A parcel operator on a group of small islands is starting a trial of medicine and chilled food deliveries between harbours. The ferry runs twice a day, and the villages have no charging station but do have petrol. The operator needs an unmanned petrol-electric cargo multirotor: an aircraft that lifts itself on electric rotors and makes its own electricity on board.

It lands on small paved pads near houses. Two people lift it out of a van, make it ready and roll it to the pad. The cargo travels in the operator's own cool box, which must go on and off without tools. Ground staff must be able to stop the rotors and engine by hand or by radio, even if the flight controller has failed. Salt spray is normal.

The maker is a small workshop for sheet, tube and machined metal. It has no laminating room, and hardened moulds are out of its reach at this volume.

| Target or limit | Value |
|---|---|
| Aircraft a year | 30 |
| Cargo | 4 kg, in a 5 litre box 262 × 196 × 182 mm high with its lid |
| Generated power | 6 kW at 48 V |
| Flight with full cargo | 45 min |
| Landing pad, rotors turning | 2.2 × 2.2 m |
| Largest piece in the van | 1,000 × 800 × 1,050 mm high |
| Mass without fuel, box empty | 35 kg at most |
| Box above the pad | 120 mm at least |
| One rotor motor fails | controlled descent |
| Generator fails | 90 s of hover left |
| Landing load | 3 times take-off weight, on all wheels |
| Air | 0 to 35 °C, salt spray |

**Design reasoning**

**What the aircraft has to lift**

I estimate 29 kg without fuel. Fuel adds 4.1 kg and cargo 4 kg, which makes 37 kg. I size everything for 39 kg, so the dry aircraft may grow to 31 kg.

- Hover: 39 × 9.81 / 4 = 96 N at each of four corners.
- Full thrust, twice the weight: 191 N a corner.
- Landing at three times the weight: 287 N a wheel.

**Rotors that fit the pad**

I size each layout to fill 2.2 m, with 100 mm between tips.

| Layout | Largest propeller | Disc area | Result |
|---|---|---|---|
| Four single rotors | 1,050 mm | 3.5 m² | least power, but one dead motor drops a corner |
| Flat six | about 680 mm | 2.2 m² | six arms to bolt, wire and take off |
| Flat eight | about 570 mm | 2.1 m² | eight arms |
| Four coaxial pairs | up to 1,050 mm | up to 3.5 m² | four arms, and a second motor at each corner: chosen |

I take stock 32 inch propellers, 812 mm across. With motor axes 1,100 mm apart the aircraft is 1,912 mm square, and neighbouring tips pass 288 mm apart. That is 2.1 m² of disc, no more than the flat layouts give, but on four arms. The lower rotor works in the upper one's wake, which costs power.

**Motor torque and generator power**

At 2,950 rpm the upper rotor needs an estimated 1.9 N m and the lower 1.75 N m. That is 3.65 × 309 rad/s = 1.13 kW a pair, or 4.5 kW in all. With losses the bus gives about 5.2 kW, so the 6 kW generator has 15% in hand. The direct-drive motors are rated at 2 N m with a 3.8 N m peak. The upper ones therefore hover close to their rating. Their windings' temperature must be measured over a full flight at 35 °C, and a larger motor fitted if they overheat.

The engine turns the generator directly: 8 N m × 838 rad/s = 6.7 kW at 8,000 rpm. The generator's hub sits on the crank's 1:5 taper. Drawn on with 25 kN, it holds 25,000 × 0.12 × 9.8 mm / (sin 5.7° + 0.12), or about 130 N m, by friction. The key only clocks it.

**When the generator stops**

Two six-cell packs in series hold 2 × 22.2 V × 5.5 Ah = 244 Wh. They float about 78% full, which gives 190 Wh / 5.2 kW = 2.2 minutes. The hover current is then 5,200 / 44.4 = 117 A, and as the cells sag to 3.3 V it rises to 5,200 / 39.6 = 131 A. That would overload a 125 A fuse, so I fit one of 131 / 0.75 = 175 A. The battery cables are 16 mm² with a thin wall, 7 mm across. At 131 A a metre of cable makes 20 W, which warms its 143 g of copper by about 50 K in 2.2 minutes, even with no cooling.

Below 5 °C the packs aren't charged, which would cost the reserve. At speed in air at 0 °C, a pack held at 10 °C loses about 0.036 m² × 40 W/m²K × 10 K = 14 W. The foam pad round each pack therefore carries a 20 W heater film with a thermostat and a thermal fuse. It draws on its own pack, which the generator keeps up in flight. The heaters are unplugged when the aircraft stands, since in the cold they would empty a pack in about five hours. The two thermostats won't run quite alike, and each hour's difference takes 0.9 Ah / 5.5 Ah = 16% from one pack only. In series the weaker pack sets the reserve, so both go on a balance charger before each cold day's flying. The villages can't offer that, so the operator must be asked whether the base has power.

**Arms that hold the electronics**

A round tube would need keys against twisting and has no flat wall for the controllers. I use 30 × 40 × 1.5 mm box tube. Both speed controllers slide in on one sled and give their heat to the wall. At full thrust the moment at the clamp's edge is 191 N × 523 mm = 100 N m. Over a section modulus of 2,300 mm³ that is 43 MPa.

Each arm sits in a split clamp between two decks 52 mm apart. Its 106 N m at the clamp's centre pulls 1.3 kN on each of two M5 bolts. Tightened to 3.5 N m, each bolt holds about 3.5 kN. A screw head on the clamp enters a slot in the upper deck, placed to suit the arm's rotor hands.

**An engine that can be changed**

Bolting the engine to the decks would save a frame, but every engine change would then disturb the arms. I put engine, generator and power unit in a welded cradle instead. The decks, arms and flight controller lift off it as one airframe. The engine bed stands on four rubber isolators.

An air-cooled cylinder would get no downwash here, since the discs begin 372 mm from the centre. The engine is therefore liquid cooled, with its radiator held 302 to 459 mm out under one arm. A flared scoop above it reaches 489 mm out. Its rim is only about 10 mm below the lower blades, so the need to stay clear of any blade that dips in a hard landing is missed. How far a blade dips has still to be tested, and the rim must then be lowered by more than that.

**Fuel, cargo and landing**

The 5.5 litre tank lies under the engine, about 27 mm off the centre line. Emptying it moves the balance by 4.1 × 27 / 39 = 3 mm. The box hangs centrally under a rack on two buckled straps.

The legs are 16 × 1 mm steel tube, leaning outward, with ties that stop them spreading. Steel keeps its strength beside welds in so thin a wall. In the 20 × 1.5 mm axles a hard landing gives 287 N × 84 mm = 24 N m, or 64 MPa, where 6063-T6 yields at about 170 MPa.

**Making thirty a year**

| Pieces | Material | Process, and what it asks |
|---|---|---|
| Decks, engine bed | 6061-T6 | laser cut flat; rounded corners |
| Rack, shelves, brackets, panels | 5052-H32 | laser cut and bent; inner radius at least the thickness |
| Arms, axles; cradle rails and posts | 6063-T6 | sawn and drilled; cradle TIG welded, threads cut afterwards |
| Clamps, motor mounts | 6061-T6 | milled from two sides |
| Motor bases and bells | 6061-T6 | turned; the bell's magnet seat and shaft bore in one chucking |
| Generator hub | 42CrMo4 | turned and broached |
| Motor shafts | stainless 303 | turned and ground |
| Leg frames | S355 | notched tube, laser-cut plates, welded |
| Exhaust | stainless 304 | bent tube and laser-cut plate, welded |
| Canopy, scoop | ASA | vacuum formed on raised tools; needs draft |
| Covers, antenna pods | PA12 | printed from powder; no tool |
| Tank | HDPE | rotationally moulded; parts at its widest line |
| Circuit boards | FR4 | four layers, varnished |

The engine, generator and motor windings, magnets, bearings, propellers, controllers, radiator, batteries and avionics are bought.

**Cables, hoses and the stop line**

Generator and battery join at one board with eight fused, switched outlets. Controller leads run inside the arms. Edge trims guard the deck openings that leads and hoses pass. Three coolant hoses link engine, radiator and pump.

One STOP line, shorted by a toggle switch or a radio relay, opens all eight outlets and cuts the ignition without the flight controller. If the receiver and relay drew their 5 V through that controller, the radio stop could fail with it. They need only (0.5 + 0.3) W / 5 V = 0.16 A, so a small converter on the distribution board feeds both through the relay's stop lead. I let the line run when open, so a broken lead can't drop the aircraft. The price is that a broken lead also disables that way of stopping. Each stop lead therefore ends in a resistor across its contacts, equal to the one that feeds the line. With both leads whole the line stands at a third of its supply voltage, and with one broken at half. The board then refuses to start. The resistor can't show a break in the 5 V core of the relay's lead, so the board also refuses if that core carries no current. It never acts on a break in flight.

**Assembly and service**

1. Weld the cradle and leg frames. Build the engine on its bed and lower it in.
2. Fit the landing gear, tank, radiator and hoses.
3. Build the arms complete and slide them between the decks. Lower this airframe onto the cradle.
4. Add rack, batteries and canopy. Test without propellers, then fit them.

For the van the canopy comes off, then each arm's leads are unplugged and its five bolts taken out. One arm must also be freed from the scoop's saddle. The arm bolts also hold the decks to the cradle, so the decks then hang on two screws at the power unit and need strapping down.

**Check against the brief**

| Target | Verdict |
|---|---|
| 30 a year | met: no process needs a hardened mould or a laminating room; plastic pieces and circuit boards must be ordered from outside |
| 4 kg in the given box | size met: the box is drawn at 262 × 196 × 182 mm, 4 kg is in the 39 kg, and two buckles free it without tools; strength not shown: a hard landing puts 4.8 kg × 29.4 m/s² / 4 = 35 N on each side of a strap, to be checked against the buckles' rating and tried on the rack |
| 6 kW at 48 V | not shown: with 10% lost, the engine's 6.7 kW gives 6.0 kW and nothing in hand; to be measured with the engine at 35 °C, and a shortfall needs a stronger one |
| 45 min | to be tested; at 0.6 kg/kWh and 5.8 kW, 4.1 kg lasts about 70 min |
| 2.2 m pad | met: 1,912 mm |
| Van | met: body about 830 × 660 × 945 mm, and an arm 990 mm long with its propellers turned in line; removing twenty bolts is slow, and the operator has yet to say how long making ready may take |
| 35 kg | met by estimate: 29 kg, or 14.5 kg for each of two people; to be weighed |
| Box 120 mm up | met: 140 mm under the straps |
| Motor failure | to be tested on a tether; the other rotor at peak torque only just carries the corner's 96 N, so the flight controller is set to ease that corner and the opposite one to about 70 N, while the other two lift 121 N each of their 191 N |
| 90 s without generator | to be tested; 2.2 min by calculation |
| Landing load | to be tested; the axles hold by calculation, but legs and welds share the bending from the wheels' overhang |
| 0 to 35 °C, salt | to be tested; only part of the radiator lies under the disc, and the heaters must hold the packs above the 5 °C below which they aren't charged |
| Stop without flight controller | by hand: missed while the rotors turn, since a hand reaches the switch only between or under the blades, so a second one must go on a boom between two arms, ending outside the blades but within the pad, and come off for the van; how stiff the boom must be to stay clear of the blades, and how its lead is kept from shorting the line in flight, have still to be worked out; by radio: met, since neither the 0.16 A supply nor the signal to the relay passes through the controller |

The 45 mm wheels leave 10 mm under the axle sleeves, so it rolls on smooth paving only. I must ask the operator whether the way from van to pad is like that, and what noise the houses nearby allow; the noise is still to be measured.

I haven't yet worked the lower scoop rim and the second stop switch into the model that follows. Both hold up its release.

design.py (build123d, millimetres) builds the pieces and their assembly, and ends with product, the parts list, where each made piece names the folder of its shop programs. Its other words: bodies: what moves as one, the first standing still; joins: how the copies of a body hold; joints: a tree, each at 0 in the pose drawn; loops: pins that close a linkage; rolls: how it runs on the floor; cables: drawn only; order: each copy with the way it comes from, and how far; show: about six seconds of the product at work; along: threaded on before the wire is fixed; carries: the load of its use; yearly: how many are made in a year; spec: the ratings, loads, sizes and flows of such a product; drives: what moves each axis; tools: tool points with their payload; balances: it walks, flies, swims or balances. Part 1 of 4:

FILE: design.py
"""Series-hybrid cargo multirotor: eight rotors in four coaxial pairs, fed by a liquid-cooled petrol generator."""

from functools import cache
from math import atan2, cos, degrees, hypot, radians, sin, sqrt, tan

from build123d import *


UP, DOWN, RIGHT, LEFT, FAR, NEAR = (0, 0, 1), (0, 0, -1), (1, 0, 0), (-1, 0, 0), (0, 1, 0), (0, -1, 0)
CLEAR = {3: 3.4, 4: 4.5, 5: 5.5, 6: 6.6}  # clearance holes, ISO 273 medium
PITCH = {3: 0.5, 4: 0.7, 5: 0.8, 6: 1.0, 14: 1.5}
SMA_D, SMA_PITCH, BUSH_PITCH = 6.35, 0.706, 0.75  # SMA thread 1/4-36; switch bush M6 x 0.75
LEAD_IN, THIN_BEND = 0.4, 1.5
LARGE_WASHER = (12, 4.3, 0, 1)  # ISO 7093 M4


def ring(count, circle, start=0.0):
    """Points evenly spaced on a pitch circle."""
    return [(circle / 2 * cos(radians(start + 360 * k / count)), circle / 2 * sin(radians(start + 360 * k / count))) for k in range(count)]


def four(x, y, about=(0, 0)):
    """The corners of a rectangle, from its half sizes."""
    return [(about[0] + a * x, about[1] + b * y) for a, b in ((1, 1), (-1, 1), (-1, -1), (1, -1))]


def spun(x, y, angle):
    return x * cos(radians(angle)) - y * sin(radians(angle)), x * sin(radians(angle)) + y * cos(radians(angle))


# Arms; their sizes run outward from the aircraft's centre line
MOTOR_SPAN = 1100
MOTOR_R = MOTOR_SPAN / sqrt(2)
ARM_Z = 725
ARM_ANGLES = (45, 135, 225, 315)
HANDS = [1, -1, -1, 1, 1, -1, -1, 1]  # of the rotors: upper, lower, upper, ...; 1 turns anticlockwise, seen from above
ARM_W, ARM_H, ARM_WALL = 30, 40, 1.5
ARM_ROOT, ARM_SHORT = 195, 32  # the tube starts here, and ends so far short of the motor axis
ARM_L = round(MOTOR_R - ARM_SHORT - ARM_ROOT)
ARM_START = MOTOR_R - ARM_SHORT - ARM_L
ESC_FROM_MOTOR = (127, 306)
ESC_L, ESC_T, ESC_H = 88, 10, 30
ESC_HOLES = four(39, 11)
SLED_T, SLED_H, SLED_END = 1, ARM_H - 2 * ARM_WALL - 0.6, 80  # carries both controllers into the tube, and ends so far from the motor axis
CLAMP_R, CLAMP_L, CLAMP_W, CLAMP_H, CLAMP_GAP = 225, 60, 54, 26, 1
CLAMP_SLOT, CLAMP_CORNER, CLAMP_LEAD = ARM_W + 0.4, 5, 1
CLAMP_SCREW_Y, CLAMP_SINK, CLAMP_TAP = 21, (8, 5), 16  # two screws of its own keep the clamp on its arm
ARM_KEY_X, ARM_KEY_Y, ARM_KEY_SLOT = 20, 9, 7.6  # a screw's head on the clamp, to one side for each hand of arm, enters a slot in the upper deck
BUSH_L, BUSH_LIP, BUSH_WALL, BUSH_STOP = 8, 1.5, 1.2, 2  # cable bush in the root, whose lip is the clamp's stop
CORE_L, CORE_W, CORE_H, CORE_WEB, CORE_FLANGE = 56, ARM_W - 2 * ARM_WALL - 0.4, ARM_H - 2 * ARM_WALL - 0.2, 8, 2  # bonded into the root, it bears the clamp

# Motor mount: two like halves, screwed face to face through their pillars
SEAT_D, SEAT_T, SEAT_Z = 60, 5, ARM_H / 2
PILLAR_D, PILLARS = 10, [spun(29.5, 0, a) for a in (60, -60)]  # under the motor's windows, through which the screws are driven
SPIGOT_D, SPIGOT_H, SPIGOT_PLAY, PILLAR_TAP = 7, 1.5, 0.15, 14
NECK_X, NECK_R, TONGUE_X, TONGUE_LEAD = -23, 3, -78, 0.8
TONGUE_W, TONGUE_H = ARM_W - 2 * ARM_WALL - 0.4, ARM_H / 2 - ARM_WALL
TONGUE_GIVE = 0.3  # the halves meet only at their pillars, so the tongues find the walls of any tube
CHANNEL_W, CHANNEL_H = 21, 12
TONGUE_SCREWS = [(-59, 0), (-72, 0)]
RELIEF_D, TONGUE_RELIEFS = 6.2, [(-ARM_SHORT - 2.2, side * (TONGUE_W / 2 + 2.2)) for side in (1, -1)]  # the tube's end reaches the shoulder

# Rotor motor, z from its seat
MOTOR_D, MOTOR_PILOT, MOTOR_PILOT_H = 106, 24, 2
MOTOR_SCREWS, MOTOR_TAP, SEAT_BORE = ring(4, 32, 45), 9, MOTOR_PILOT + 0.1
BASE_D, BASE_FLAT, BASE_CONE, BASE_T = 102, 58, 5.5, 7
HUB_D, HUB_STEP, HUB_TOP, HUB_BORE = 42, 46, 17.5, 19
SPOKES, SPOKE_W, WINDOW_IN, WINDOW_OUT, WINDOW_R = 6, 5, 25, 46, 3.5
STATOR_D, STATOR_Z, STATOR_H = 96, 10, 7
MAGNET_D, MAGNET_BORE, MAGNET_Z, MAGNET_H = 103, 97, 9, 9
BELL_Z, BELL_BORE, BELL_ROOF, BELL_RIM, BELL_TOP, BELL_BOSS = 7.6, 100, 21.5, 23, 25, 36
SHAFT_D, SHAFT_STEP, FLANGE_D, FLANGE_T, SHAFT_TAP = 12, 14.5, 30, 3, 11
ROTOR_BEARING = (SHAFT_D, 14.9, 21, 5)  # 6801, sealed, clearance C3: bore, inner ring, outside, width
WASHER_T, SHAFT_END, SHAFT_RELIEF = 1.5, 0.4 - MOTOR_PILOT_H, (11.6, 1.1)  # the shaft ends short, so that its screw clamps the inner rings
RING_SPACER_BORE, RING_SPACER_L, RING_COLLAR = SHAFT_D + 0.1, HUB_TOP + MOTOR_PILOT_H - 2 * ROTOR_BEARING[3], (HUB_BORE - 0.5, 2)
BELL_PIN_AT, BELL_PIN_D, BELL_PIN_L = (10, 0), 2, 6  # clocks the shaft's threads to the bell's holes
GLUE_GAP, PRESS, BEARING_PRESS, JOURNAL_PRESS = 0.05, 0.03, 0.01, 0.005  # bearing seats are M7 and k5

# Propeller 32 x 11 inch; rows: radius, chord, blade angle, thickness
PROP_PILOT, PROP_HUB_D, PROP_HUB_H, PROP_SCREWS = 10, 34, 8, ring(4, 20, 45)
PROP_ROWS = [(13, 20, 0, 6.5), (50, 32, 9, 5.5), (85, 56, 18, 5.5), (140, 68, 17.5, 5.5), (215, 62, 11.7, 4.5), (300, 47, 8.4, 3.4), (370, 31, 6.9, 2.2), (406, 12, 6.2, 1.2)]
PROP_CAP_D, PROP_CAP_T = 32, 1.5
PROP_ANGLE = 60

# Decks and what stands on them
DECK_T, DECK_HALF, EAR_R, EAR_HALF = 2.5, 150, 257, 29
LOWER_DECK_Z, UPPER_DECK_Z = ARM_Z - CLAMP_H - DECK_T, ARM_Z + CLAMP_H
DECK_TOP = UPPER_DECK_Z + DECK_T
BAY, ENGINE_HATCH, CABLE_HATCH = (206, 228, 20), (148, 136, 24), (74, 42, 12)  # openings: length, width, corner
BAY_AT, ENGINE_HATCH_AT, CABLE_HATCHES, TRIM_T, TRIM_LEG = (21, 0), (-5, 0), [(-90, -97), (-90, 97)], 1, 4
BAY_COVER, BAY_BARE = (-45, 68), (-62, 10)  # beyond these corners the lower deck covers the exhaust, and the bay has no trim
SPACER_D, SPACER_L, SPACER_TAP, SPACERS = 8, 2 * CLAMP_H, 10, four(45, 140)
BOARD_Z, STANDOFF_D = UPPER_DECK_Z + 10, 4.2
BUS_AT, BUS_SIZE, BUS_T, BUS_HOLES = (-145, 0), (124, 130), 2, four(56, 59)
BUS_SOCKETS, BUS_POLES = [(x, y) for y in (56, -56) for x in (-38, -16, 6, 28)], 7.2  # AMASS XT60
BUS_TERMINALS = [(51, y) for y in (33, 11, -33, -11)]  # M5: generator plus and minus, battery plus and minus
TERMINAL_PINS, TERMINAL_PITCH, TERMINAL_HOLE = 5, 2.54, 1.475  # press-fit pins, in a square
BUS_PLUGS = {"inlet": (-56, 21, 10, 12), "second inlet": (-56, 6, 10, 9), "sense": (-56, -8, 8, 10), "stop relay": (-56, -23, 10, 10)}  # middle, and room in x and y
SUPPLY_AT, SUPPLY_SIZE, SUPPLY_T, SUPPLY_HOLES = (14, 103), (124, 62), 1.6, four(57, 26)
SUPPLY_PLUGS = {"inlet": (-45, 25, 12, 10), "second inlet": (-33, 25, 9, 10), "pump": (-21, 25, 11, 8), "ignition": (-6, 25, 14, 8), "servo": (12, 25, 17, 8),
                "stop switch": (28, 25, 10, 10), "radios": (43, 25, 15, 10), "controller": (56, 11, 10, 18), "backup": (56, -10, 8, 20)}
COVER_WALL, COVER_GAP, COVER_DRAIN, COVER_FLOOR = 1.5, 0.5, 2.5, 2
BUS_COVER_H, BUS_DOME, SUPPLY_COVER_H = 6, (-48, 49.5, 22), 11.5  # inside; the dome's left end, half width and height
TRAY_AT, TRAY_SIZE, TRAY_T, DAMPERS, DAMPER_D, DAMPER_H, DAMPER_TAP = (125, 0), (72, 106), 2, four(29, 46), 12, 12, 4.5
AUTOPILOT_HOLES = four(16, 32)
IGNITION_AT, IGNITION_HOLES = (0, -103), [(-26, 0), (26, 0)]
PANEL_X, PANEL_W, PANEL_H, PANEL_FOOT, PANEL_T = 86, 60, 48, 26, 2
PANEL_HOLES, TOGGLE_AT = [(-20, 18), (20, 18)], (-18, 30)
ARMING_AT, ARMING_SIZE, ARMING_EARS, ARMING_EAR_T = (11, 30), (30, 15), [(0, -12), (0, 12)], 2

# Canopy: plan at its rim, and roof line above the rim
CANOPY_Z, CANOPY_HALF, CANOPY_DRAFT, CANOPY_WALL, CANOPY_EDGE = 777, 155, 4, 1.7, 8
CANOPY_PLAN = [(-246, 80), (-170, CANOPY_HALF), (172, CANOPY_HALF), (216, 111)]
CANOPY_ROOF = [(-260, 95), (33, 95), (64, 37), (230, 23)]
CANOPY_KNEES = (10, 22)
CANOPY_SCREW_X, CANOPY_SCREW_Z, CANOPY_FOOT_Y = (-85, 100), 12, 138  # uneven, so that it goes on one way only
BUNG_D = 40  # over the coolant's filler
CANOPY_BRACKET_W, CANOPY_BRACKET_T, CLINCH_D = 24, 1.5, 5.4
POD_X, POD_L, POD_Y, POD_TOP, POD_H, POD_ROOF = -146, 95, 205, 87, 29, 6
POD_SCREWS, POD_CABLE, POD_SCREW_Z = (-158, -112), -140, 73
MAST_X, MAST_Y, MAST_D, MAST_L, MAST_THREAD, MAST_FOOT = -120, 185, 6, 64, 10, 20
MAST_RELIEF, PUCK_D, PUCK_H = (3.8, 2), 80, 17

# Cradle: welded from box tube and channel
POST_X, FRAME_Y = 160, 130
BAR, BAR_WALL, CRADLE_Z, RAIL_L = 25, 1.5, 517, 360
CRADLE_TOP = CRADLE_Z + BAR
CORNER_T, CORNER_W, NUT_WINDOW = 5, 62, 12
POST_L = LOWER_DECK_Z - CORNER_T - CRADLE_TOP
BOLT_R, BOLT_Y = (POST_X + FRAME_Y) / sqrt(2), (POST_X - FRAME_Y) / sqrt(2)
CLAMP_BOLTS = four(CLAMP_R - BOLT_R, BOLT_Y)[1:3]  # the inner pair holds the arm between the decks
CRADLE_BOLTS = [*four(CLAMP_R - BOLT_R, BOLT_Y)[::3], (0, 0)]  # these hold the airframe on the cradle, and the middle one pins the arm
CROSS_W, CROSS_H, CROSS_WALL, CROSS_L = 30, 20, 2, 2 * FRAME_Y - BAR
CROSS_X, ISOLATOR_Y, PCU_HOLE_Y = (-130, -52, 125), 85, 60
SHIELD_Y, SHIELD_W, SHIELD_T, SHIELD_HOLES, SHIELD_HOLE_Z = 40, 116, 1, (20, 60), 10
SHIELD_TAB_W, SHIELD_TAB_H = 32, 26  # the tab stands between the silencer and the nearest isolator
GUSSET_FOOT, GUSSET_HEAD, GUSSET_H, PLATE_T = 28, 8, 132, 3
PAD_L, PAD_W, PAD_T, PAD_HOLES = 62, 56, 6, four(21, 21)

# Landing gear: two welded frames of thin steel tube
LEG_D, LEG_WALL, LEG_LEAN, LEG_PLATE_T, LEG_HOLE = 16, 1, 23.5, 2, 5
LEG_TOP = CRADLE_Z - PAD_T - LEG_PLATE_T
WHEEL_D, WHEEL_W, WHEEL_HUB = 45, 20, 24
LEG_L = (LEG_TOP - WHEEL_D / 2) / cos(radians(LEG_LEAN))
TIE_D, UPPER_TIE_Z, LOWER_TIE_Z, VENT_D = 10, 405, 66, 3
UPPER_TIE_WALL, LOWER_TIE_WALL = 1, 1.5  # two people may lift it by the lower ties
AXLE_D, AXLE_WALL, AXLE_L = 20, 1.5, 400
SLEEVE_D, SLEEVE_BORE, SLEEVE_L, SLEEVE_BOLT = 25, 20.25, 44, 15
STUB_PLUG, STUB_COLLAR, STUB_D, STUB_L, STUB_TAP = 20, 4, 8, 20.4, 11
LEG_LAND, TIE_LAND = 9, 6.8  # a notched tube is sawn so far from the axis of the one it meets
LUG_X, LUG_W, LUG_H, LUG_HOLE = 170, 16, 24, 15
TAB_T, AERIAL_Z, AERIAL_HOLES, AERIAL_DIP, AERIAL_L = 2, 455, [(-21, 7), (-26, -7)], (23.5, 30), 150
STAY_Z, STAY_ROOT, STAY_TIP, STAY_EYE, STAY_TRAVEL = 392, 10, 19, 11, 2.5
STAY_D, STAY_FLAT, STAY_END, STAY_EYE_D = 4, 18, 6, 3.2


def leg_x(z):
    """How far from the centre a leg's axis is at that height."""
    return POST_X + (LEG_TOP - z) * tan(radians(LEG_LEAN))


AXLE_X = leg_x(WHEEL_D / 2)
LEG_SKIN = LEG_D / 2 / cos(radians(LEG_LEAN))

# Cargo rack, batteries, radios
RACK_Z, RACK_T, RACK_X0, RACK_X1, RACK_HALF = 324, 2, -188, 204, FRAME_Y - PLATE_T / 2
RACK_TOP = RACK_Z + RACK_T
LIP_L, LIP_END, LIP_MID = 262, 14, 35
TRUSS_T, TRUSS_POST, TRUSS_BAR, TRUSS_IN, TRUSS_FOOT = 2, 25, (38, 48), 108, 26
TRUSS_HOLES, TRUSS_HOLE_IN = (120, 170), 18
LUG_BOLT_Z = UPPER_TIE_Z - TIE_D / 2 - LUG_HOLE
PACK_X, PACK_Z, PACK_SIZE = 42, 353, (140, 78, 32)
SHELF_L, SHELF_T, SHELF_H, SHELF_BOLT, SHELF_Y = 176, 2, 40, 80, FRAME_Y + PLATE_T / 2
PACK_STRAP_X, PACK_STRAP_W, PACK_PAD = 56, 10, 2
SHELF_LIP, SHELF_LIP_Y, STRAP_NOTCH = 14, (-12, -76), 3  # a lip at each end of the pack, and notches for its straps
PACK_BACK = SHELF_T + PACK_PAD
FUSE_AT, MONITOR_AT, FUSE_SIZE, FUSE_HOLES, FUSE_EAR_T = (-166, -58), (-166, 58), (24, 50, 20), [(0, -31), (0, 31)], 2
RECEIVER_AT, STOP_RELAY_AT, STOP_RELAY_SIZE = (-48, -30), (-48, -68), (36, 22, 14)  # far from the ignition
BOX_TOP, BOX_FOOT, BOX_Z, BOX_WALL, LID_H = (258, 190), (251, 183), 142, 14, 12
BOX_FOOT_H, BOX_CREASE_X, LID_L = 9, 108, BOX_TOP[0] + 4
STOP_X, STOP_Y, STOP_H = LID_L / 2 + 1, (16, 44), 13  # tabs bent down from the rack plate, which hold the lid along the rack
STRAP_X, STRAP_W, STRAP_T, STRAP_Y = 92, 25, 1.5, 98
RADIO_SIZE, RADIOS, RADIO_HOLES = (56, 50, 42), [(175, -65), (234, 60)], [(0, -17), (0, 17)]
OUTRIGGER_HOLES, OUTRIGGER_T = [(176, 60), (194, 60)], 3
WHIP_L, WHIP_DIP, WHIP_TURN = 105, 22, (0, 76)
LIDAR_AT, LIDAR_HOLES = (-165, 0), [(0, -14), (0, 14)]

# Fuel tank; rows: height, left end, right end, near side, far side
TANK_Z, TANK_WALL, TANK_EDGE = UPPER_TIE_Z + TIE_D / 2 + STRAP_T, 2.5, 9
TANK_ROWS = [(0, -116, 112, -147, 202), (30, -124, 162, -150, 205), (70, -114, 98, -146, 201)]
TANK_H = TANK_ROWS[-1][0]
GROMMET_WALL, GROMMET_T = 3, 2
FILLER_AT, FILLER_D, PICKUP_AT, PICKUP_D, TANK_STRAPS, TANK_STRAP_W = (0, 172), 25, (0, 27), 12, (-58, 60), 20
FUEL_HOSE_D, FUEL_BORE, CLUNK_D, CLUNK_L, CLUNK_REACH = 5, 3, 10, 22, 162
VENT_X, VENT_Z = 28, 14  # the filler's vent nipple

# Engine and generator; x along the crankshaft
CRANK_Z, CASE_D, CASE_HALF = 640, 96, 44
ISOLATOR_D, ISOLATOR_H = 25, 20
BED_Z, BED_T, BED_X0, BED_X1, BED_HALF = CRADLE_TOP + ISOLATOR_H, 4, -88, 156, 100
BED_TOP = BED_Z + BED_T
CRANK_H = CRANK_Z - BED_TOP
ISOLATORS = [(x, y) for x in CROSS_X[1:] for y in (-ISOLATOR_Y, ISOLATOR_Y)]
ENGINE_FEET, ENGINE_FACE = four(24, 28), four(25, 25)
BRACKET_T, BRACKET_R, BRACKET_HALF, BRACKET_FOOT, BRACKET_HOLES = 3, 4, 45, 28, [(19, -24), (19, 24)]
BRACKET_FLOAT = 1.2  # play of the screws in the bent bracket
NOSE_D, NOSE_THREAD, NOSE_END, KEY, KEY_L = 22, 14, 115, 5, 12
TAPER, TAPER_X = 5, (70, 95)  # 1 in 5, DIN 254
GEN_HUB_D, GEN_HUB_BORE, GEN_HUB_X, GEN_FLANGE_D, GEN_FLANGE_T = 32, 23.2, (50, 97), 54, 6
DRUM_D, DRUM_BORE, DRUM_X, DRUM_WEB, DRUM_END = 146, 134, 55, 90, 96
DRUM_VENTS, DRUM_VENT_D, DRUM_SCREWS = ring(6, 88), 24, ring(6, 43, 30)
GEN_RING_D, GEN_RING_BORE, GEN_STATOR_D, GEN_X, GEN_L = 138, 126, 124.6, 56, 26
CARRIER_SPIGOT, CARRIER_D, REGISTER_D, REGISTER_H = 50, 78, 40, 3  # the carrier sits on the crankcase's register
CARRIER_BORE = GEN_HUB_D + 0.6  # guides the hub before the magnets reach the stator's iron
STATOR_SCREWS, CRANK_WASHER = ring(4, 68, 45), (28, 15, 0, 2.5)
GUARD_X, GUARD_R, GUARD_T, GUARD_WINDOW = 108, 62, 2, 34
CLEAT_AT, CLEAT_SIZE, CLEAT_SCREWS, PHASE_D, PHASE_PITCH = (-12, 66), (12, 46, 14), [(0, -18), (0, 18)], 6, 8  # holds the generator's leads
GEN_FUSE_Z, GEN_FUSE_SIZE = 632, (22, 22, 46)  # on the power unit's plus terminal
CARB_X, CARB_Y, CARB_Z, CARB_BOLTS = 15, -52, -28, (-23, 23)
FUEL_NIPPLE = (9, -22, -28)
THROTTLE_Y, LINK_L, LEVER_L, LEVER_Z, LINK_T, PIN_D = -72, 60, 16, 634, 1.5, 3
THROTTLE_SWING = 75
SERVO_X, SERVO_HOLES = CARB_X - LINK_L, four(24, 5, (-10, 0))  # standard servo, 48 x 10
PCU_SIZE = (64, 170, 150)
PCU_SHIM = LOWER_DECK_Z - CRADLE_TOP - PCU_SIZE[2]
PCU_STEADY, ACCESS_D = (-8, 75), 10  # its screws under the lower deck, and the holes over them in the upper one
HEADER_AT, HEADER_THREAD, HEADER_D, HEADER_H = (0, 31, 128), 14, 36, 76  # the coolant is filled here, at its highest point

# Exhaust
PORT_Y, PORT_Z, PORT_BOLTS, PORT_T, GASKET_T = 53, 675, (-21, 21), 3, 1
PIPE_D, PIPE_WALL, PIPE_FIRST, PIPE_R, PIPE_TURN = 22, 1, 22, 40, 115
CAN_X, CAN_D, CAN_WALL, CAN_Z, CAN_L = 196, 55, 1, 495, 215
PIPE_KNEE = (PIPE_R * (1 - cos(radians(PIPE_TURN))), PORT_Y + PIPE_FIRST + PIPE_R * sin(radians(PIPE_TURN)))
PIPE_REACH = (CAN_X - PIPE_KNEE[0]) / sin(radians(PIPE_TURN))
CAN_Y = PIPE_KNEE[1] + PIPE_REACH * cos(radians(PIPE_TURN))
PIPE_LAST = round(PIPE_REACH - CAN_D / 2 + 6)
PIPE_PLAY = 0.25  # between a pipe and the hole that it is welded in
BAFFLE_L, TAIL_D, TAIL_Z, TAIL_IN, TAIL_L = 180, 16, 695, 22, 48
CAN_LUG_HOLES, CAN_TRAVEL = [(-50, -11), (-50, 11)], 3  # the lug slides in its cushions as the pipe grows
CUSHION_D, CUSHION_NECK, CUSHION_T, LAGGING_T, LOCK_WASHER_T = 16, 10, 5, 4, 2

# Cooling; the radiator lies under the third arm, and its sizes run along and across that arm
RAD_R, RAD_SIZE, RAD_Z = 380, (157, 204, 39), 552
RAD_FEET, RAD_EYE = [(-69, -35), (-69, 35)], (35, -11)
SCOOP_SCREWS = four(66, 88)
SCOOP_ROWS = [(0, 0, 78, 102), (54, 8, 100, 127), (68, 8, 101, 128)]  # height, shift outward, half length, half width
SCOOP_CORNER, SCOOP_WALL, SCOOP_MOUTH = 10, 1.68, (132, 156, 8)  # the wall is what forming leaves of a 2.5 sheet
SCOOP_RIBS, SCOOP_RIB_R, SCOOP_RIB_H = (-36, 36), 9, 3
SCOOP_GAP, SCOOP_HOLE, SCOOP_BUSH_D = 3, 7.2, 12  # insulating bushes keep it off the hot radiator
SCOOP_Z, SCOOP_BOLTS, SCOOP_BOLT_Z = RAD_Z + RAD_SIZE[2] + SCOOP_GAP, (-14, 14), 61
SADDLE_R, SADDLE_L, SADDLE_W, SADDLE_BOLTS, HANGER_T, HANGER_TRAVEL = 335, 70, 56, four(26, 20), 2, 3
RAD_BRACKET_BOLTS, RAIL_HOLE_Z = (-104, -80), CRADLE_Z + BAR / 2
CRUSH_D, CRUSH_WALL, CRUSH_HOLE = 8, 1, 8.2  # tubes that keep the bolts from crushing the rail
CABLE_CLIPS = [(92, -106), (81, -106)]  # battery plus and minus, side by side
PUMP_AT, PUMP_BOLTS = (0, -166, 516), (4, 36)
HOSE_D, HOSE_BORE, BARB_D, BARB_L, WRAP_D = 19, 13, 13.5, 22, 34


# ---------------------------------------------------------------- features


def block(x, y, z, mode=Mode.ADD):
    """A box between three pairs of limits."""
    with Locations((min(x), min(y), min(z))):
        Box(abs(x[1] - x[0]), abs(y[1] - y[0]), abs(z[1] - z[0]), align=Align.MIN, mode=mode)


def rod(d, start, way, length, mode=Mode.ADD):
    with Locations(Plane(start, z_dir=way)):
        Cylinder(d / 2, length, align=(Align.CENTER, Align.CENTER, Align.MIN), mode=mode)


def holes(d, points, z=0.0, way=UP, depth=None):
    """Holes at (x, y) or (x, y, z), along way; right through unless a depth is given."""
    with Locations(*[Plane(p if len(p) == 3 else (*p, z), z_dir=way) for p in points]):
        Cylinder(d / 2, depth or 2000, align=(Align.CENTER, Align.CENTER, Align.MIN if depth else Align.CENTER), mode=Mode.SUBTRACT)


def tap_drill_depth(d, depth):
    return depth + 3 * PITCH[d]


def blind_taps(d, points, z, way, depth):
    """Blind threads, with the tap drill's hole beyond them."""
    holes(d, points, z, way, depth)
    holes(d - PITCH[d], points, z, way, tap_drill_depth(d, depth))


def outline(points, radius=0.0, plane=Plane.XY):
    with BuildSketch(plane) as sketch:
        with BuildLine():
            Polyline(*points, close=True)
        make_face()
        if radius:
            fillet(sketch.vertices(), radius)
    return sketch.sketch


def panel(length, width, radius, at=(0, 0), plane=Plane.XY):
    with BuildSketch(plane) as sketch:
        with Locations(at):
            RectangleRounded(length, width, radius)
    return sketch.sketch


def turn(profile):
    """Revolves a profile of (radius, z) about Z."""
    revolve(outline(profile, plane=Plane.XZ), Axis.Z)


def folded(points, t, radius, plane):
    """The section of a bent sheet: one face runs through the points, and the metal lies to their left."""
    path = [Vector(p) for p in points]
    ways = [(b - a).normalized() for a, b in zip(path, path[1:])]
    normals = [Vector(-w.Y, w.X) for w in ways]
    back = [p + (a + b) * (t / (1 + a.dot(b))) for p, a, b in zip(path, [normals[0], *normals], [*normals, normals[-1]])]
    with BuildSketch(plane) as sketch:
        with BuildLine():
            Polyline(*path, *back[::-1], close=True)
        make_face()
        for k in range(1, len(path) - 1):
            inner, outer = (back[k], path[k]) if ways[k - 1].cross(ways[k]).Z > 0 else (path[k], back[k])
            fillet(sketch.vertices().sort_by_distance(inner)[0], radius)
            fillet(sketch.vertices().sort_by_distance(outer)[0], radius + t)
    return sketch.sketch


def box_tube(width, height, wall, plane):
    with BuildSketch(plane) as sketch:
        RectangleRounded(width, height, wall)
        Rectangle(width - 2 * wall, height - 2 * wall, mode=Mode.SUBTRACT)
    return sketch.sketch


def annulus(outside, inside, plane=Plane.XY):
    with BuildSketch(plane) as sketch:
        Circle(outside / 2)
        Circle(inside / 2, mode=Mode.SUBTRACT)
    return sketch.sketch


def windows(inner=WINDOW_IN, outer=WINDOW_OUT, count=SPOKES):
    """The openings between the spokes of a motor's base, bell or stator."""
    with BuildSketch() as sketch:
        Circle(outer)
        Circle(inner, mode=Mode.SUBTRACT)
        with PolarLocations(outer / 2, count, 180 / count):
            Rectangle(outer + 2, SPOKE_W, mode=Mode.SUBTRACT)
        fillet(sketch.vertices(), WINDOW_R)
    return sketch.sketch


# ---------------------------------------------------------------- arms and rotor motors


ARM_TIP_HOLES = [(MOTOR_R + x - ARM_START, 0) for x, _ in TONGUE_SCREWS]
ARM_ESC_HOLES = [(MOTOR_R - back + x - ARM_START, -ARM_W / 2, z) for back in ESC_FROM_MOTOR for x, z in ESC_HOLES]
ARM_PIN = CLAMP_R - ARM_START


@cache
def make_arm():
    with BuildPart() as arm:
        extrude(box_tube(ARM_W, ARM_H, ARM_WALL, Plane.YZ), ARM_L)
        holes(CLEAR[4], ARM_TIP_HOLES)
        holes(CLEAR[5], [(ARM_PIN, 0)])
        holes(CLEAR[3], ARM_ESC_HOLES, way=FAR, depth=ARM_WALL)
    return arm.part


@cache
def make_arm_bush():
    wide, high = (size - 2 * ARM_WALL - 0.5 for size in (ARM_W, ARM_H))
    with BuildPart() as bush:
        extrude(panel(ARM_W + 2 * BUSH_STOP, ARM_H + 2 * BUSH_STOP, ARM_WALL + BUSH_STOP, plane=Plane.YZ), -BUSH_LIP)
        extrude(panel(wide, high, 2, plane=Plane.YZ), BUSH_L)
        extrude(panel(wide - 2 * BUSH_WALL, high - 2 * BUSH_WALL, 2, plane=Plane.YZ), BUSH_L, both=True, mode=Mode.SUBTRACT)
        fillet(bush.faces().sort_by(Axis.X)[0].inner_wires()[0].edges(), 1.2)
    return bush.part


def core_side(plane=Plane.XZ):
    nose = CORE_L - CLAMP_LEAD
    half = [(0, CORE_H / 2), (nose, CORE_H / 2), (CORE_L, CORE_H / 2 - CLAMP_LEAD)]
    return outline([*half, *[(x, -z) for x, z in half[::-1]]], plane=plane)


@cache
def make_arm_core():
    """An I section; the cables pass on both sides of its web."""
    with BuildPart() as core:
        extrude(core_side(), CORE_W / 2, both=True)
        for side in (1, -1):
            block((0, CORE_L), (side * CORE_WEB / 2, side * CORE_W), (CORE_FLANGE - CORE_H / 2, CORE_H / 2 - CORE_FLANGE), Mode.SUBTRACT)
        holes(CLEAR[5], [(ARM_PIN - BUSH_L, 0)])
    return core.part


@cache
def make_controller_sled():
    """Origin on the motor's axis; it slides along the tube's wall until it meets the core."""
    start, (outer, inner) = ARM_START + BUSH_L + CORE_L - MOTOR_R, ESC_FROM_MOTOR
    middle = (start - inner - ESC_L / 2) / 2
    with BuildPart() as sled:
        with BuildSketch():
            with Locations(((start - SLED_END) / 2, 0)):
                RectangleRounded(-start - SLED_END, SLED_H, 0.5)
            with Locations((middle - 41, 0), (middle + 41, 0), (-(outer + inner) / 2, 0)):
                RectangleRounded(74, SLED_H - 12, 5, mode=Mode.SUBTRACT)
        extrude(amount=SLED_T)
        holes(CLEAR[3], [(x - back, z) for back in ESC_FROM_MOTOR for x, z in ESC_HOLES])
    return sled.part


ARM_KEYS = [(ARM_KEY_X, hand * ARM_KEY_Y) for hand in HANDS[::2]]


@cache
def make_arm_clamp():
    face, flank = CLAMP_GAP / 2, CLAMP_SLOT / 2
    mouth = [(flank + 2 * CLAMP_LEAD, face - CLAMP_LEAD), (flank, face + CLAMP_LEAD), (flank, ARM_H / 2)]
    with BuildPart() as clamp:
        extrude(panel(CLAMP_L, CLAMP_W, CLAMP_CORNER, plane=Plane.XY.offset(face)), CLAMP_H - face)
        chamfer(clamp.faces().sort_by(Axis.Z)[-1].edges(), CLAMP_LEAD)
        extrude(outline([*mouth, *[(-y, z) for y, z in mouth[::-1]]], plane=Plane.YZ), CLAMP_L, both=True, mode=Mode.SUBTRACT)
        holes(CLEAR[5], CLAMP_BOLTS + CRADLE_BOLTS)
        holes(CLEAR[4], [(0, CLAMP_SCREW_Y)])
        holes(CLAMP_SINK[0], [(0, CLAMP_SCREW_Y)], CLAMP_H, DOWN, CLAMP_SINK[1])
        blind_taps(4, [(0, -CLAMP_SCREW_Y)], face, UP, CLAMP_TAP)
        holes(4, ARM_KEYS[:2])
    return clamp.part


def mount_plan():
    with BuildSketch() as plan:
        Circle(SEAT_D / 2)
        with Locations((-ARM_SHORT / 2, 0)):
            Rectangle(ARM_SHORT, ARM_W + 6)
        with Locations(*PILLARS):
            Circle(PILLAR_D / 2 + 0.5)
        fillet([v for v in plan.vertices() if v.X > 1 - ARM_SHORT and abs(v.Y) > 1 and hypot(v.X, v.Y) < SEAT_D / 2 + 0.01], 6)
        with Locations((TONGUE_X / 2, 0)):
            Rectangle(-TONGUE_X, TONGUE_W)
        chamfer(plan.vertices().group_by(Axis.X)[0], 1)
    return plan.sketch


@cache
def make_motor_mount():
    with BuildPart() as mount:
        extrude(mount_plan(), SEAT_Z)
        extrude(panel(2 * SEAT_D, 2 * (SEAT_Z - SEAT_T), NECK_R, (NECK_X + SEAT_D, 0), Plane.XZ), SEAT_D, both=True, mode=Mode.SUBTRACT)
        block((TONGUE_X, NECK_X), (-CHANNEL_W / 2, CHANNEL_W / 2), (0, CHANNEL_H), Mode.SUBTRACT)
        block((TONGUE_X, -ARM_SHORT), (-ARM_W, ARM_W), (TONGUE_H, SEAT_Z), Mode.SUBTRACT)
        block((TONGUE_X, NECK_X), (-SEAT_D, SEAT_D), (0, TONGUE_GIVE), Mode.SUBTRACT)
        chamfer(mount.edges().filter_by(Axis.Y).group_by(Axis.X)[0].sort_by(Axis.Z)[-1], TONGUE_LEAD)
        holes(RELIEF_D, TONGUE_RELIEFS)
        for x, y in PILLARS:
            rod(PILLAR_D, (x, y, 0), UP, SEAT_Z - SEAT_T)
        holes(CLEAR[4], PILLARS[:1])
        holes(SPIGOT_D + SPIGOT_PLAY, PILLARS[:1], 0, UP, SPIGOT_H + 0.5)
        rod(SPIGOT_D, (*PILLARS[1], 0), DOWN, SPIGOT_H)
        chamfer(mount.faces().sort_by(Axis.Z)[0].edges(), LEAD_IN)
        blind_taps(4, PILLARS[1:], -SPIGOT_H, UP, PILLAR_TAP)
        holes(SEAT_BORE, [(0, 0)])
        holes(CLEAR[4], MOTOR_SCREWS)
        holes(4, TONGUE_SCREWS)
    return mount.part


def base_profile():
    seat, width = (ROTOR_BEARING[2] - BEARING_PRESS) / 2, ROTOR_BEARING[3]
    hub, low = (HUB_D - GLUE_GAP) / 2, -MOTOR_PILOT_H
    return [(seat + 0.3, low), (MOTOR_PILOT / 2 - 0.3, low), (MOTOR_PILOT / 2, low + 0.3), (MOTOR_PILOT / 2, 0), (BASE_FLAT / 2, 0), (BASE_D / 2, BASE_CONE),
            (BASE_D / 2, BASE_T), (HUB_STEP / 2, BASE_T), (HUB_STEP / 2, STATOR_Z), (hub, STATOR_Z), (hub, HUB_TOP - LEAD_IN), (hub - LEAD_IN, HUB_TOP),
            (seat + 0.3, HUB_TOP), (seat, HUB_TOP - 0.3), (seat, HUB_TOP - width), (HUB_BORE / 2, HUB_TOP - width), (HUB_BORE / 2, low + width), (seat, low + width), (seat, low + 0.3)]


@cache
def make_motor_base():
    with BuildPart() as base:
        turn(base_profile())
        extrude(windows(), BASE_T, mode=Mode.SUBTRACT)
        blind_taps(4, MOTOR_SCREWS, 0, UP, MOTOR_TAP)
    return base.part


def bell_profile():
    seat, rim = (MAGNET_D + GLUE_GAP) / 2, MOTOR_D / 2
    return [(PROP_PILOT / 2, BELL_ROOF), (BELL_BORE / 2, BELL_ROOF), (BELL_BORE / 2, MAGNET_Z + MAGNET_H), (seat, MAGNET_Z + MAGNET_H), (seat, BELL_Z + LEAD_IN),
            (seat + LEAD_IN, BELL_Z), (rim, BELL_Z), (rim, BELL_RIM - 2), (rim - 2, BELL_RIM), (BELL_BOSS / 2, BELL_TOP), (PROP_PILOT / 2, BELL_TOP)]


@cache
def make_motor_bell():
    # With its magnets and shaft in, it is balanced to G2.5 by dabs of epoxy
    with BuildPart() as bell:
        turn(bell_profile())
        extrude(windows(), BELL_TOP, mode=Mode.SUBTRACT)
        holes(CLEAR[3], PROP_SCREWS)
        holes(BELL_PIN_D + 0.1, [BELL_PIN_AT])
    return bell.part


def shaft_profile(grinding_stock=0.0):
    low, top, under = SHAFT_END, BELL_TOP + PROP_HUB_H - 0.5, BELL_ROOF - FLANGE_T
    journal, grip, pilot = (SHAFT_D + JOURNAL_PRESS) / 2 + grinding_stock, (PROP_PILOT + PRESS) / 2, (PROP_PILOT - 0.1) / 2
    return [(0, low), (journal - LEAD_IN - grinding_stock, low), (journal, low + LEAD_IN + grinding_stock), (journal, HUB_TOP), (SHAFT_STEP / 2, HUB_TOP), (SHAFT_STEP / 2, under), (FLANGE_D / 2, under),
            (FLANGE_D / 2, BELL_ROOF), (grip, BELL_ROOF), (grip, BELL_TOP - 0.3), (pilot, BELL_TOP), (pilot, top - 0.5), (pilot - 0.5, top), (0, top)]


@cache
def make_motor_shaft():
    with BuildPart() as shaft:
        turn(shaft_profile())
        extrude(annulus(SHAFT_STEP, SHAFT_RELIEF[0], Plane.XY.offset(HUB_TOP)), -SHAFT_RELIEF[1], mode=Mode.SUBTRACT)
        holes(3, PROP_SCREWS)
        holes(BELL_PIN_D, [BELL_PIN_AT])
        blind_taps(5, [(0, 0)], SHAFT_END, UP, SHAFT_TAP)
    return shaft.part


def ring_spacer_profile(grinding_stock=0.0):
    bore, land, collar, low, top = RING_SPACER_BORE / 2, SHAFT_STEP / 2, RING_COLLAR[0] / 2, -grinding_stock, RING_SPACER_L + grinding_stock
    under, over = (RING_SPACER_L - RING_COLLAR[1]) / 2, (RING_SPACER_L + RING_COLLAR[1]) / 2
    return [(bore, low), (land, low), (land, under), (collar, under), (collar, over), (land, over), (land, top), (bore + LEAD_IN + grinding_stock, top), (bore, RING_SPACER_L - LEAD_IN)]


@cache
def make_ring_spacer():
    """Between the inner rings, ground to match the shoulder between the outer ones within 0.01; its collar centres it in the hub until the shaft is in."""
    with BuildPart() as spacer:
        turn(ring_spacer_profile())
    return spacer.part


@cache
def make_shaft_washer():
    with BuildPart() as washer:
        extrude(annulus(SHAFT_STEP, CLEAR[5]), WASHER_T)
    return washer.part


@cache
def make_propeller_cap():
    with BuildPart() as cap:
        extrude(annulus(PROP_CAP_D, 6), PROP_CAP_T)
        holes(CLEAR[3], PROP_SCREWS)
    return cap.part


def wound_stator(outside, yoke, height, teeth, overhang):
    """Yoke, teeth and coils of an outer-rotor machine."""
    depth = (outside - yoke) / 2
    with BuildPart() as core:
        extrude(annulus(yoke + 2, yoke - 6), height)
        extrude(annulus(outside, outside - 3), height)
        with Locations((0, 0, height / 2)), PolarLocations(yoke / 2 + depth / 2 - 0.4, teeth):
            Box(depth - 0.8, 2.7 * yoke / teeth, height + 2 * overhang)
    return core.part


@cache
def make_motor_stator():
    with BuildPart() as stator:
        extrude(annulus(72, HUB_D), STATOR_H)
        extrude(windows(23.5, 34), STATOR_H, mode=Mode.SUBTRACT)
        add(wound_stator(STATOR_D, 74, STATOR_H, 24, 2))
    return stator.part


@cache
def make_magnet_ring(outside, bore, height, poles):
    with BuildPart() as magnets:
        extrude(annulus(outside, bore), height)
        with Locations((0, 0, height / 2)), PolarLocations(bore / 2, poles):
            Box((outside - bore) / 2, 2, height, mode=Mode.SUBTRACT)
    return magnets.part


def blade_section(radius, chord, angle, thickness, hand):
    """A cambered section at that radius; the leading edge is toward +y on a hand of 1."""
    def place(along, up):
        y, z = spun((0.45 - along) * chord, (up - 0.25) * thickness, angle)
        return hand * y, z
    with BuildSketch(Plane.YZ.offset(radius)) as section:
        with BuildLine():
            Spline(place(0, 0.1), place(0.08, 0.5), place(0.33, 0.75), place(0.7, 0.52), place(1, 0.1))
            Spline(place(1, 0.1), place(0.7, -0.08), place(0.33, -0.25), place(0.08, -0.16), place(0, 0.1))
        make_face()
    return section.sketch


@cache
def make_propeller(hand):
    with BuildPart() as propeller:
        blade = loft([blade_section(*row, hand) for row in PROP_ROWS], mode=Mode.PRIVATE)
        Cylinder(PROP_HUB_D / 2, PROP_HUB_H)
        with PolarLocations(0, 2):
            add(blade)
        holes(PROP_PILOT, [(0, 0)])
        holes(CLEAR[3], PROP_SCREWS)
    return propeller.part


@cache
def make_speed_controller():
    """Its metal base gives its heat to the arm's wall."""
    with BuildPart() as esc:
        extrude(panel(ESC_L, ESC_H, 3, plane=Plane.XZ), -ESC_T)
        for x in (-ESC_L / 2, ESC_L / 2):
            block((x - 1, x + 1), (1.5, ESC_T - 1.5), (-12, 12), Mode.SUBTRACT)  # keyed sockets: supply and signal, and the three phases
        holes(3, [(x, 0, z) for x, z in ESC_HOLES], way=FAR, depth=7)
    return esc.part


# ---------------------------------------------------------------- decks and canopy


DECK_BOLTS = [spun(CLAMP_R + x, y, a) for a in ARM_ANGLES for x, y in CLAMP_BOLTS]
DECK_CRADLE_BOLTS = [spun(CLAMP_R + x, y, a) for a in ARM_ANGLES for x, y in CRADLE_BOLTS]
STANDOFFS = [(a[0] + x, a[1] + y) for a, points in ((BUS_AT, BUS_HOLES), (SUPPLY_AT, SUPPLY_HOLES)) for x, y in points]
DECK_DAMPERS = [(TRAY_AT[0] + x, TRAY_AT[1] + y) for x, y in DAMPERS]
DECK_IGNITION = [(IGNITION_AT[0] + x, IGNITION_AT[1] + y) for x, y in IGNITION_HOLES]
DECK_PANEL = [(PANEL_X + x, y - DECK_HALF) for x, y in PANEL_HOLES]
CANOPY_FEET = [(x, y) for y in (CANOPY_FOOT_Y, -CANOPY_FOOT_Y) for x in CANOPY_SCREW_X]
PCU_HOLES = [(CROSS_X[0], y) for y in (-PCU_HOLE_Y, PCU_HOLE_Y)]
PCU_TOP_HOLES = [(CROSS_X[0] + PCU_STEADY[0], side * PCU_STEADY[1]) for side in (-1, 1)]


def deck_plan(*tongues):
    """A square with an ear at each arm; tongues are (reach in x, width)."""
    with BuildSketch() as plan:
        Rectangle(2 * DECK_HALF, 2 * DECK_HALF)
        with PolarLocations(EAR_R / 2, 4, ARM_ANGLES[0]):
            Rectangle(EAR_R, 2 * EAR_HALF)
        for reach, width in tongues:
            with Locations((reach / 2, 0)):
                Rectangle(abs(reach), width)
        fillet(plan.vertices(), 6)
    return plan.sketch


@cache
def make_lower_deck():
    with BuildSketch() as bay:
        add(panel(*BAY, BAY_AT))
        with Locations(BAY_COVER):
            Rectangle(*BAY[:2], align=Align.MIN, mode=Mode.SUBTRACT)
        fillet([v for v in bay.vertices() if min(abs(v.X - BAY_COVER[0]), abs(v.Y - BAY_COVER[1])) < 0.01], 8)
    with BuildPart() as deck:
        extrude(deck_plan(), DECK_T)
        extrude(bay.sketch, DECK_T, mode=Mode.SUBTRACT)
        extrude(panel(40, 84, 10, (-116, 0)), DECK_T, mode=Mode.SUBTRACT)
        holes(CLEAR[5], DECK_BOLTS + DECK_CRADLE_BOLTS + PCU_TOP_HOLES)
        holes(CLEAR[4], SPACERS + DECK_PANEL)
    return deck.part


@cache
def make_upper_deck():
    openings = [(*ENGINE_HATCH, ENGINE_HATCH_AT), (40, 66, 10, TRAY_AT), *[(*CABLE_HATCH, point) for point in CABLE_HATCHES]]
    with BuildPart() as deck:
        extrude(deck_plan((-210, 136), (166, 116)), DECK_T)
        for opening in openings:
            extrude(panel(*opening), DECK_T, mode=Mode.SUBTRACT)
        with BuildSketch():
            with Locations(*[Rot(0, 0, a) * Pos(CLAMP_R + x, y) for a, (x, y) in zip(ARM_ANGLES, ARM_KEYS)]):
                SlotCenterPoint((20, 0), (0, 0), ARM_KEY_SLOT)
        extrude(amount=DECK_T, mode=Mode.SUBTRACT)
        holes(CLEAR[5], DECK_BOLTS + DECK_CRADLE_BOLTS)
        holes(ACCESS_D, PCU_TOP_HOLES)
        holes(CLEAR[4], SPACERS + CANOPY_FEET)
        holes(CLEAR[3], DECK_DAMPERS + DECK_IGNITION)
        holes(STANDOFF_D, STANDOFFS)
    return deck.part


@cache
def make_edge_trim(length, width, corner):
    """A rubber channel round an opening that cables or hoses pass."""
    grown = lambda by, z: panel(length + 2 * by, width + 2 * by, corner + by, plane=Plane.XY.offset(z))
    with BuildPart() as trim:
        extrude(grown(0, 0), DECK_T)
        for z in (-TRIM_T, DECK_T):
            extrude(grown(TRIM_LEG, z), TRIM_T)
        extrude(grown(-TRIM_T, -TRIM_T), DECK_T + 2 * TRIM_T, mode=Mode.SUBTRACT)
    return trim.part


@cache
def make_bay_trim():
    """It ends well short of the exhaust."""
    with BuildPart() as trim:
        add(make_edge_trim(*BAY))
        block((BAY_BARE[0] - BAY_AT[0], BAY[0]), (BAY_BARE[1] - BAY_AT[1], BAY[1]), (-DECK_T, 2 * DECK_T), Mode.SUBTRACT)
    return trim.part


def spacer_profile():
    r = SPACER_D / 2
    return [(0, 0), (r - LEAD_IN, 0), (r, LEAD_IN), (r, SPACER_L - LEAD_IN), (r - LEAD_IN, SPACER_L), (0, SPACER_L)]


@cache
def make_spacer():
    with BuildPart() as spacer:
        turn(spacer_profile())
        blind_taps(4, [(0, 0)], 0, UP, SPACER_TAP)
        blind_taps(4, [(0, 0)], SPACER_L, DOWN, SPACER_TAP)
    return spacer.part


def canopy_y(z):
    """The canopy's half width at that height above its rim."""
    return CANOPY_HALF - z * tan(radians(CANOPY_DRAFT))


def canopy_out(side):
    return (0, side * cos(radians(CANOPY_DRAFT)), sin(radians(CANOPY_DRAFT)))


def canopy_body(inset=0.0, skirt=0.0):
    """The canopy as a solid, so much inside its outer skin, and carried on below its rim by skirt."""
    plan = outline([*CANOPY_PLAN, *[(x, -y) for x, y in CANOPY_PLAN[::-1]]])
    height = CANOPY_ROOF[0][1]
    with BuildSketch(Plane.XZ) as side:
        add(outline([*CANOPY_ROOF, (CANOPY_ROOF[-1][0], -40), (CANOPY_ROOF[0][0], -40)]))
        for knee, radius in zip(CANOPY_ROOF[1:3], CANOPY_KNEES):
            fillet(side.vertices().sort_by_distance((*knee, 0))[0], radius)
        if inset:
            offset(amount=-inset)
    with BuildPart() as body:
        shrink = lambda z: -z * tan(radians(CANOPY_DRAFT)) - inset / cos(radians(CANOPY_DRAFT))
        loft([Pos(0, 0, z) * offset(plan, shrink(z) or 1e-9, kind=Kind.INTERSECTION, mode=Mode.PRIVATE) for z in (-skirt, height + 5)], ruled=True)
        fillet([e for e in body.edges() if e.bounding_box().size.Z > height], 12 - inset)
        extrude(side.sketch, 2 * CANOPY_HALF, both=True, mode=Mode.INTERSECT)
        flanks = body.faces().filter_by(lambda f: abs(f.normal_at().Z - sin(radians(CANOPY_DRAFT))) < 0.02)
        fillet([e for f in flanks for e in f.edges() if e.bounding_box().min.Z > 1], CANOPY_EDGE - inset)
    return body.part


CANOPY_HOLES = [(d, (x, side * canopy_y(z), z), canopy_out(side)) for side in (-1, 1)
                for d, x, z in [*[(CLEAR[4], x, CANOPY_SCREW_Z) for x in CANOPY_SCREW_X], *[(CLEAR[4], x, POD_SCREW_Z) for x in POD_SCREWS], (8, POD_CABLE, POD_SCREW_Z)]]
BUNG_AT = (*HEADER_AT[:2], CANOPY_ROOF[0][1])
CANOPY_HOLES += [(BUNG_D, BUNG_AT, UP)]


@cache
def make_canopy():
    with BuildPart() as canopy:
        add(canopy_body())
        add(canopy_body(CANOPY_WALL, 1), mode=Mode.SUBTRACT)
        for d, point, way in CANOPY_HOLES:
            rod(d, Vector(point) + Vector(way), -Vector(way), 5, Mode.SUBTRACT)
    return canopy.part


@cache
def make_canopy_bung():
    """Origin on the roof; drawn a little into the hole that squeezes it"""
    r = BUNG_D / 2 + 0.2
    with BuildPart() as bung:
        turn([(0, 1.5), (r + 1.5, 1.5), (r + 3, 0), (r, 0), (r, -CANOPY_WALL), (r + 0.6, -CANOPY_WALL), (r - 1, -CANOPY_WALL - 3), (r - 3, -CANOPY_WALL - 3), (r - 3, -0.5), (0, -0.5)])
    return bung.part


def canopy_inside(z):
    """From a canopy bracket's foot screw to the canopy's inner face, at z above the deck."""
    return canopy_y(z + DECK_TOP - CANOPY_Z) - CANOPY_WALL / cos(radians(CANOPY_DRAFT)) - CANOPY_FOOT_Y


CANOPY_NUT = Vector(0, canopy_y(CANOPY_SCREW_Z) - CANOPY_FOOT_Y, CANOPY_Z + CANOPY_SCREW_Z - DECK_TOP) - Vector(canopy_out(1)) * (CANOPY_WALL + CANOPY_BRACKET_T)


@cache
def make_canopy_bracket():
    height = CANOPY_NUT.Z + 9
    with BuildPart() as bracket:
        extrude(folded([(-8, 0), (canopy_inside(0), 0), (canopy_inside(height), height)], CANOPY_BRACKET_T, THIN_BEND, Plane.YZ), CANOPY_BRACKET_W / 2, both=True)
        holes(CLEAR[4], [(0, 0)])
        rod(CLINCH_D, CANOPY_NUT, canopy_out(1), CANOPY_BRACKET_T, Mode.SUBTRACT)
    return bracket.part

@cache
def make_antenna_pod(side):
    """Origin on its top face, on the mast's axis."""
    lift = lambda x, z: (x - MAST_X, canopy_y(z) - MAST_Y, z - POD_TOP)
    back = [lift(0, z)[1:] for z in (POD_TOP - POD_H, POD_TOP)]
    with BuildPart() as pod:
        extrude(outline([*back, (POD_Y - MAST_Y, 0), (POD_Y - MAST_Y - 3, -POD_H)], plane=Plane.YZ.offset(POD_X - POD_L / 2 - MAST_X)), POD_L, dir=RIGHT)
        fillet(pod.edges().filter_by(Axis.Y).group_by(Axis.Z)[0], 12)
        fillet(pod.faces().sort_by(Axis.Y)[-1].edges(), 2)
        extrude(panel(POD_L - 30, 32, 5, (POD_X - MAST_X, -4), Plane.XY.offset(-POD_ROOF)), -POD_H, mode=Mode.SUBTRACT)
        rod(16, (0, 0, 0), DOWN, MAST_FOOT + 3)
        holes(MAST_D + 0.3, [(0, 0)], 0, DOWN, MAST_FOOT)
        holes(8, [(POD_CABLE - MAST_X - 16, 0)], 0, DOWN, POD_ROOF)
        holes(5, [lift(x, POD_SCREW_Z) for x in POD_SCREWS], way=canopy_out(1), depth=9.5)
        holes(8, [lift(POD_CABLE, POD_SCREW_Z)], way=canopy_out(1), depth=18)
        if side < 0:
            mirror(about=Plane.XZ, mode=Mode.REPLACE)
    return pod.part


def mast_profile():
    r, top = MAST_D / 2, MAST_L + MAST_THREAD
    return [(0, -MAST_FOOT), (r - LEAD_IN, -MAST_FOOT), (r, LEAD_IN - MAST_FOOT), (r, MAST_L), (2.5, MAST_L), (2.5, top - 0.6), (1.9, top), (0, top)]  # M5


@cache
def make_antenna_mast():
    with BuildPart() as mast:
        turn(mast_profile())
        extrude(annulus(MAST_D, MAST_RELIEF[0], Plane.XY.offset(MAST_L)), MAST_RELIEF[1], mode=Mode.SUBTRACT)
    return mast.part


@cache
def make_satellite_antenna():
    with BuildPart() as puck:
        with BuildSketch(Plane.XZ):
            with BuildLine():
                Polyline((0, PUCK_H), (0, 0), (9, 0), (PUCK_D / 2 - 4, 5), (PUCK_D / 2, 7), (PUCK_D / 2, 9))
                TangentArc((0, PUCK_H), (PUCK_D / 2, 9), tangent=(1, 0))
            make_face()
        revolve(axis=Axis.Z)
        holes(5, [(0, 0)], 0, UP, MAST_THREAD + 2)
    return puck.part


# ---------------------------------------------------------------- avionics


@cache
def make_board(size, thickness, points):
    with BuildPart() as board:
        extrude(panel(*size, 3), thickness)
        holes(3.2, points)
    return board.part


@cache
def make_distribution_board():
    with BuildPart() as board:
        add(make_board(BUS_SIZE, BUS_T, tuple(BUS_HOLES)))
        with Locations(*BUS_TERMINALS), GridLocations(TERMINAL_PITCH, TERMINAL_PITCH, TERMINAL_PINS, TERMINAL_PINS):
            Hole(TERMINAL_HOLE / 2)
    return board.part


def make_supply_board():
    return make_board(SUPPLY_SIZE, SUPPLY_T, tuple(SUPPLY_HOLES))


def cover_room(size, thickness, height, grown=0.0):
    """The room under a board's cover, or so much more; z = 0 is the board's top, and the skirt ends just over the deck."""
    skirt = BOARD_Z + thickness - DECK_TOP - COVER_DRAIN
    plan = panel(size[0] + 2 * (COVER_GAP + grown), size[1] + 2 * (COVER_GAP + grown), 3 + grown, plane=Plane.XY.offset(-skirt))
    extrude(plan, skirt + height + grown, mode=Mode.ADD if grown else Mode.SUBTRACT)


def cover_openings(points, height, plugs):
    """Wells for the board's screws, and an opening for each plug."""
    for point in points:
        rod(9.4, (*point, 0), UP, height + COVER_WALL)
    holes(6.6, points, COVER_FLOOR, UP, height)
    holes(CLEAR[3], points)
    for x, y, long, wide in plugs:
        extrude(panel(long + 0.6, wide + 0.6, 0.5, (x, y), Plane.XY.offset(height - 1)), COVER_WALL + 1, mode=Mode.SUBTRACT)


@cache
def make_distribution_cover():
    """A dome over fuses and terminals, with a wall between each two terminals; the plugs stand through its brim."""
    left, half, high = BUS_DOME
    right = BUS_SIZE[0] / 2 + COVER_GAP
    dome = lambda by: panel(right - left + 2 * by, 2 * (half + by), 1 + by, ((left + right) / 2, 0))
    rows = sorted(y for _, y in BUS_TERMINALS)
    with BuildPart() as cover:
        cover_room(BUS_SIZE, BUS_T, BUS_COVER_H, COVER_WALL)
        extrude(dome(COVER_WALL), high + COVER_WALL)
        cover_room(BUS_SIZE, BUS_T, BUS_COVER_H)
        extrude(dome(0), high, mode=Mode.SUBTRACT)
        for a, b in zip(rows, rows[1:]):
            block((BUS_TERMINALS[0][0] - 9, right), ((a + b - COVER_WALL) / 2, (a + b + COVER_WALL) / 2), (1, high))
        for y in rows:
            block((right - 1, right + COVER_WALL), (y - 5, y + 5), (-high, high - 3), Mode.SUBTRACT)
        cover_openings(BUS_HOLES, BUS_COVER_H, [*BUS_PLUGS.values(), *[(x, y, 16.4, 9) for x, y in BUS_SOCKETS]])
    return cover.part


@cache
def make_supply_cover():
    with BuildPart() as cover:
        cover_room(SUPPLY_SIZE, SUPPLY_T, SUPPLY_COVER_H, COVER_WALL)
        cover_room(SUPPLY_SIZE, SUPPLY_T, SUPPLY_COVER_H)
        cover_openings(SUPPLY_HOLES, SUPPLY_COVER_H, SUPPLY_PLUGS.values())
    return cover.part


@cache
def make_autopilot_tray():
    with BuildPart() as tray:
        extrude(panel(*TRAY_SIZE, 6), TRAY_T)
        extrude(panel(44, 48, 8), TRAY_T, mode=Mode.SUBTRACT)
        holes(CLEAR[3], DAMPERS + AUTOPILOT_HOLES)
    return tray.part


@cache
def make_autopilot():
    with BuildPart() as autopilot:
        extrude(panel(44, 80, 4), 14)
        extrude(panel(38, 38, 3), 26)
        for y in (-35, -29, -23, 23, 29, 35):
            block((-15, 15), (y - 2, y + 2), (11, 14), Mode.SUBTRACT)  # JST GH sockets
        holes(3, AUTOPILOT_HOLES, 0, UP, 7)
    return autopilot.part


@cache
def make_bobbin(d, height, thread):
    """A rubber isolator with a tapped plate at each end."""
    with BuildPart() as bobbin:
        turn([(0, 0), (d / 2, 0), (d / 2, 0.15 * height), (0.42 * d, height / 2), (d / 2, 0.85 * height), (d / 2, height), (0, height)])
        holes(thread, [(0, 0)], 0, UP, 0.45 * height)
        holes(thread, [(0, 0)], height, DOWN, 0.45 * height)
    return bobbin.part


@cache
def make_damper():
    """A hollow ball of soft silicone between two tapped bosses; on four of them the autopilot rings at 30 Hz, a third of the blades' rate."""
    r, mid = DAMPER_D / 2, DAMPER_H / 2
    half = [(0, 0), (r - 2, 0), (r - 2, 2), (r, mid - 1), (r, mid), (r - 0.7, mid), (r - 0.7, mid - 0.8), (r - 2.6, 2.4), (2.4, 2.4), (2.4, mid - 1), (0, mid - 1)]
    with BuildPart() as damper:
        turn(half)
        holes(3, [(0, 0)], 0, UP, DAMPER_TAP)
        mirror(about=Plane.XY.offset(mid))
    return damper.part


@cache
def make_stop_relay():
    with BuildPart() as relay:
        extrude(panel(*STOP_RELAY_SIZE[:2], 2), STOP_RELAY_SIZE[2])
        for x in (-STOP_RELAY_SIZE[0] / 2, STOP_RELAY_SIZE[0] / 2):
            block((x - 1, x + 1), (-5, 5), (4, 10), Mode.SUBTRACT)  # sockets
    return relay.part
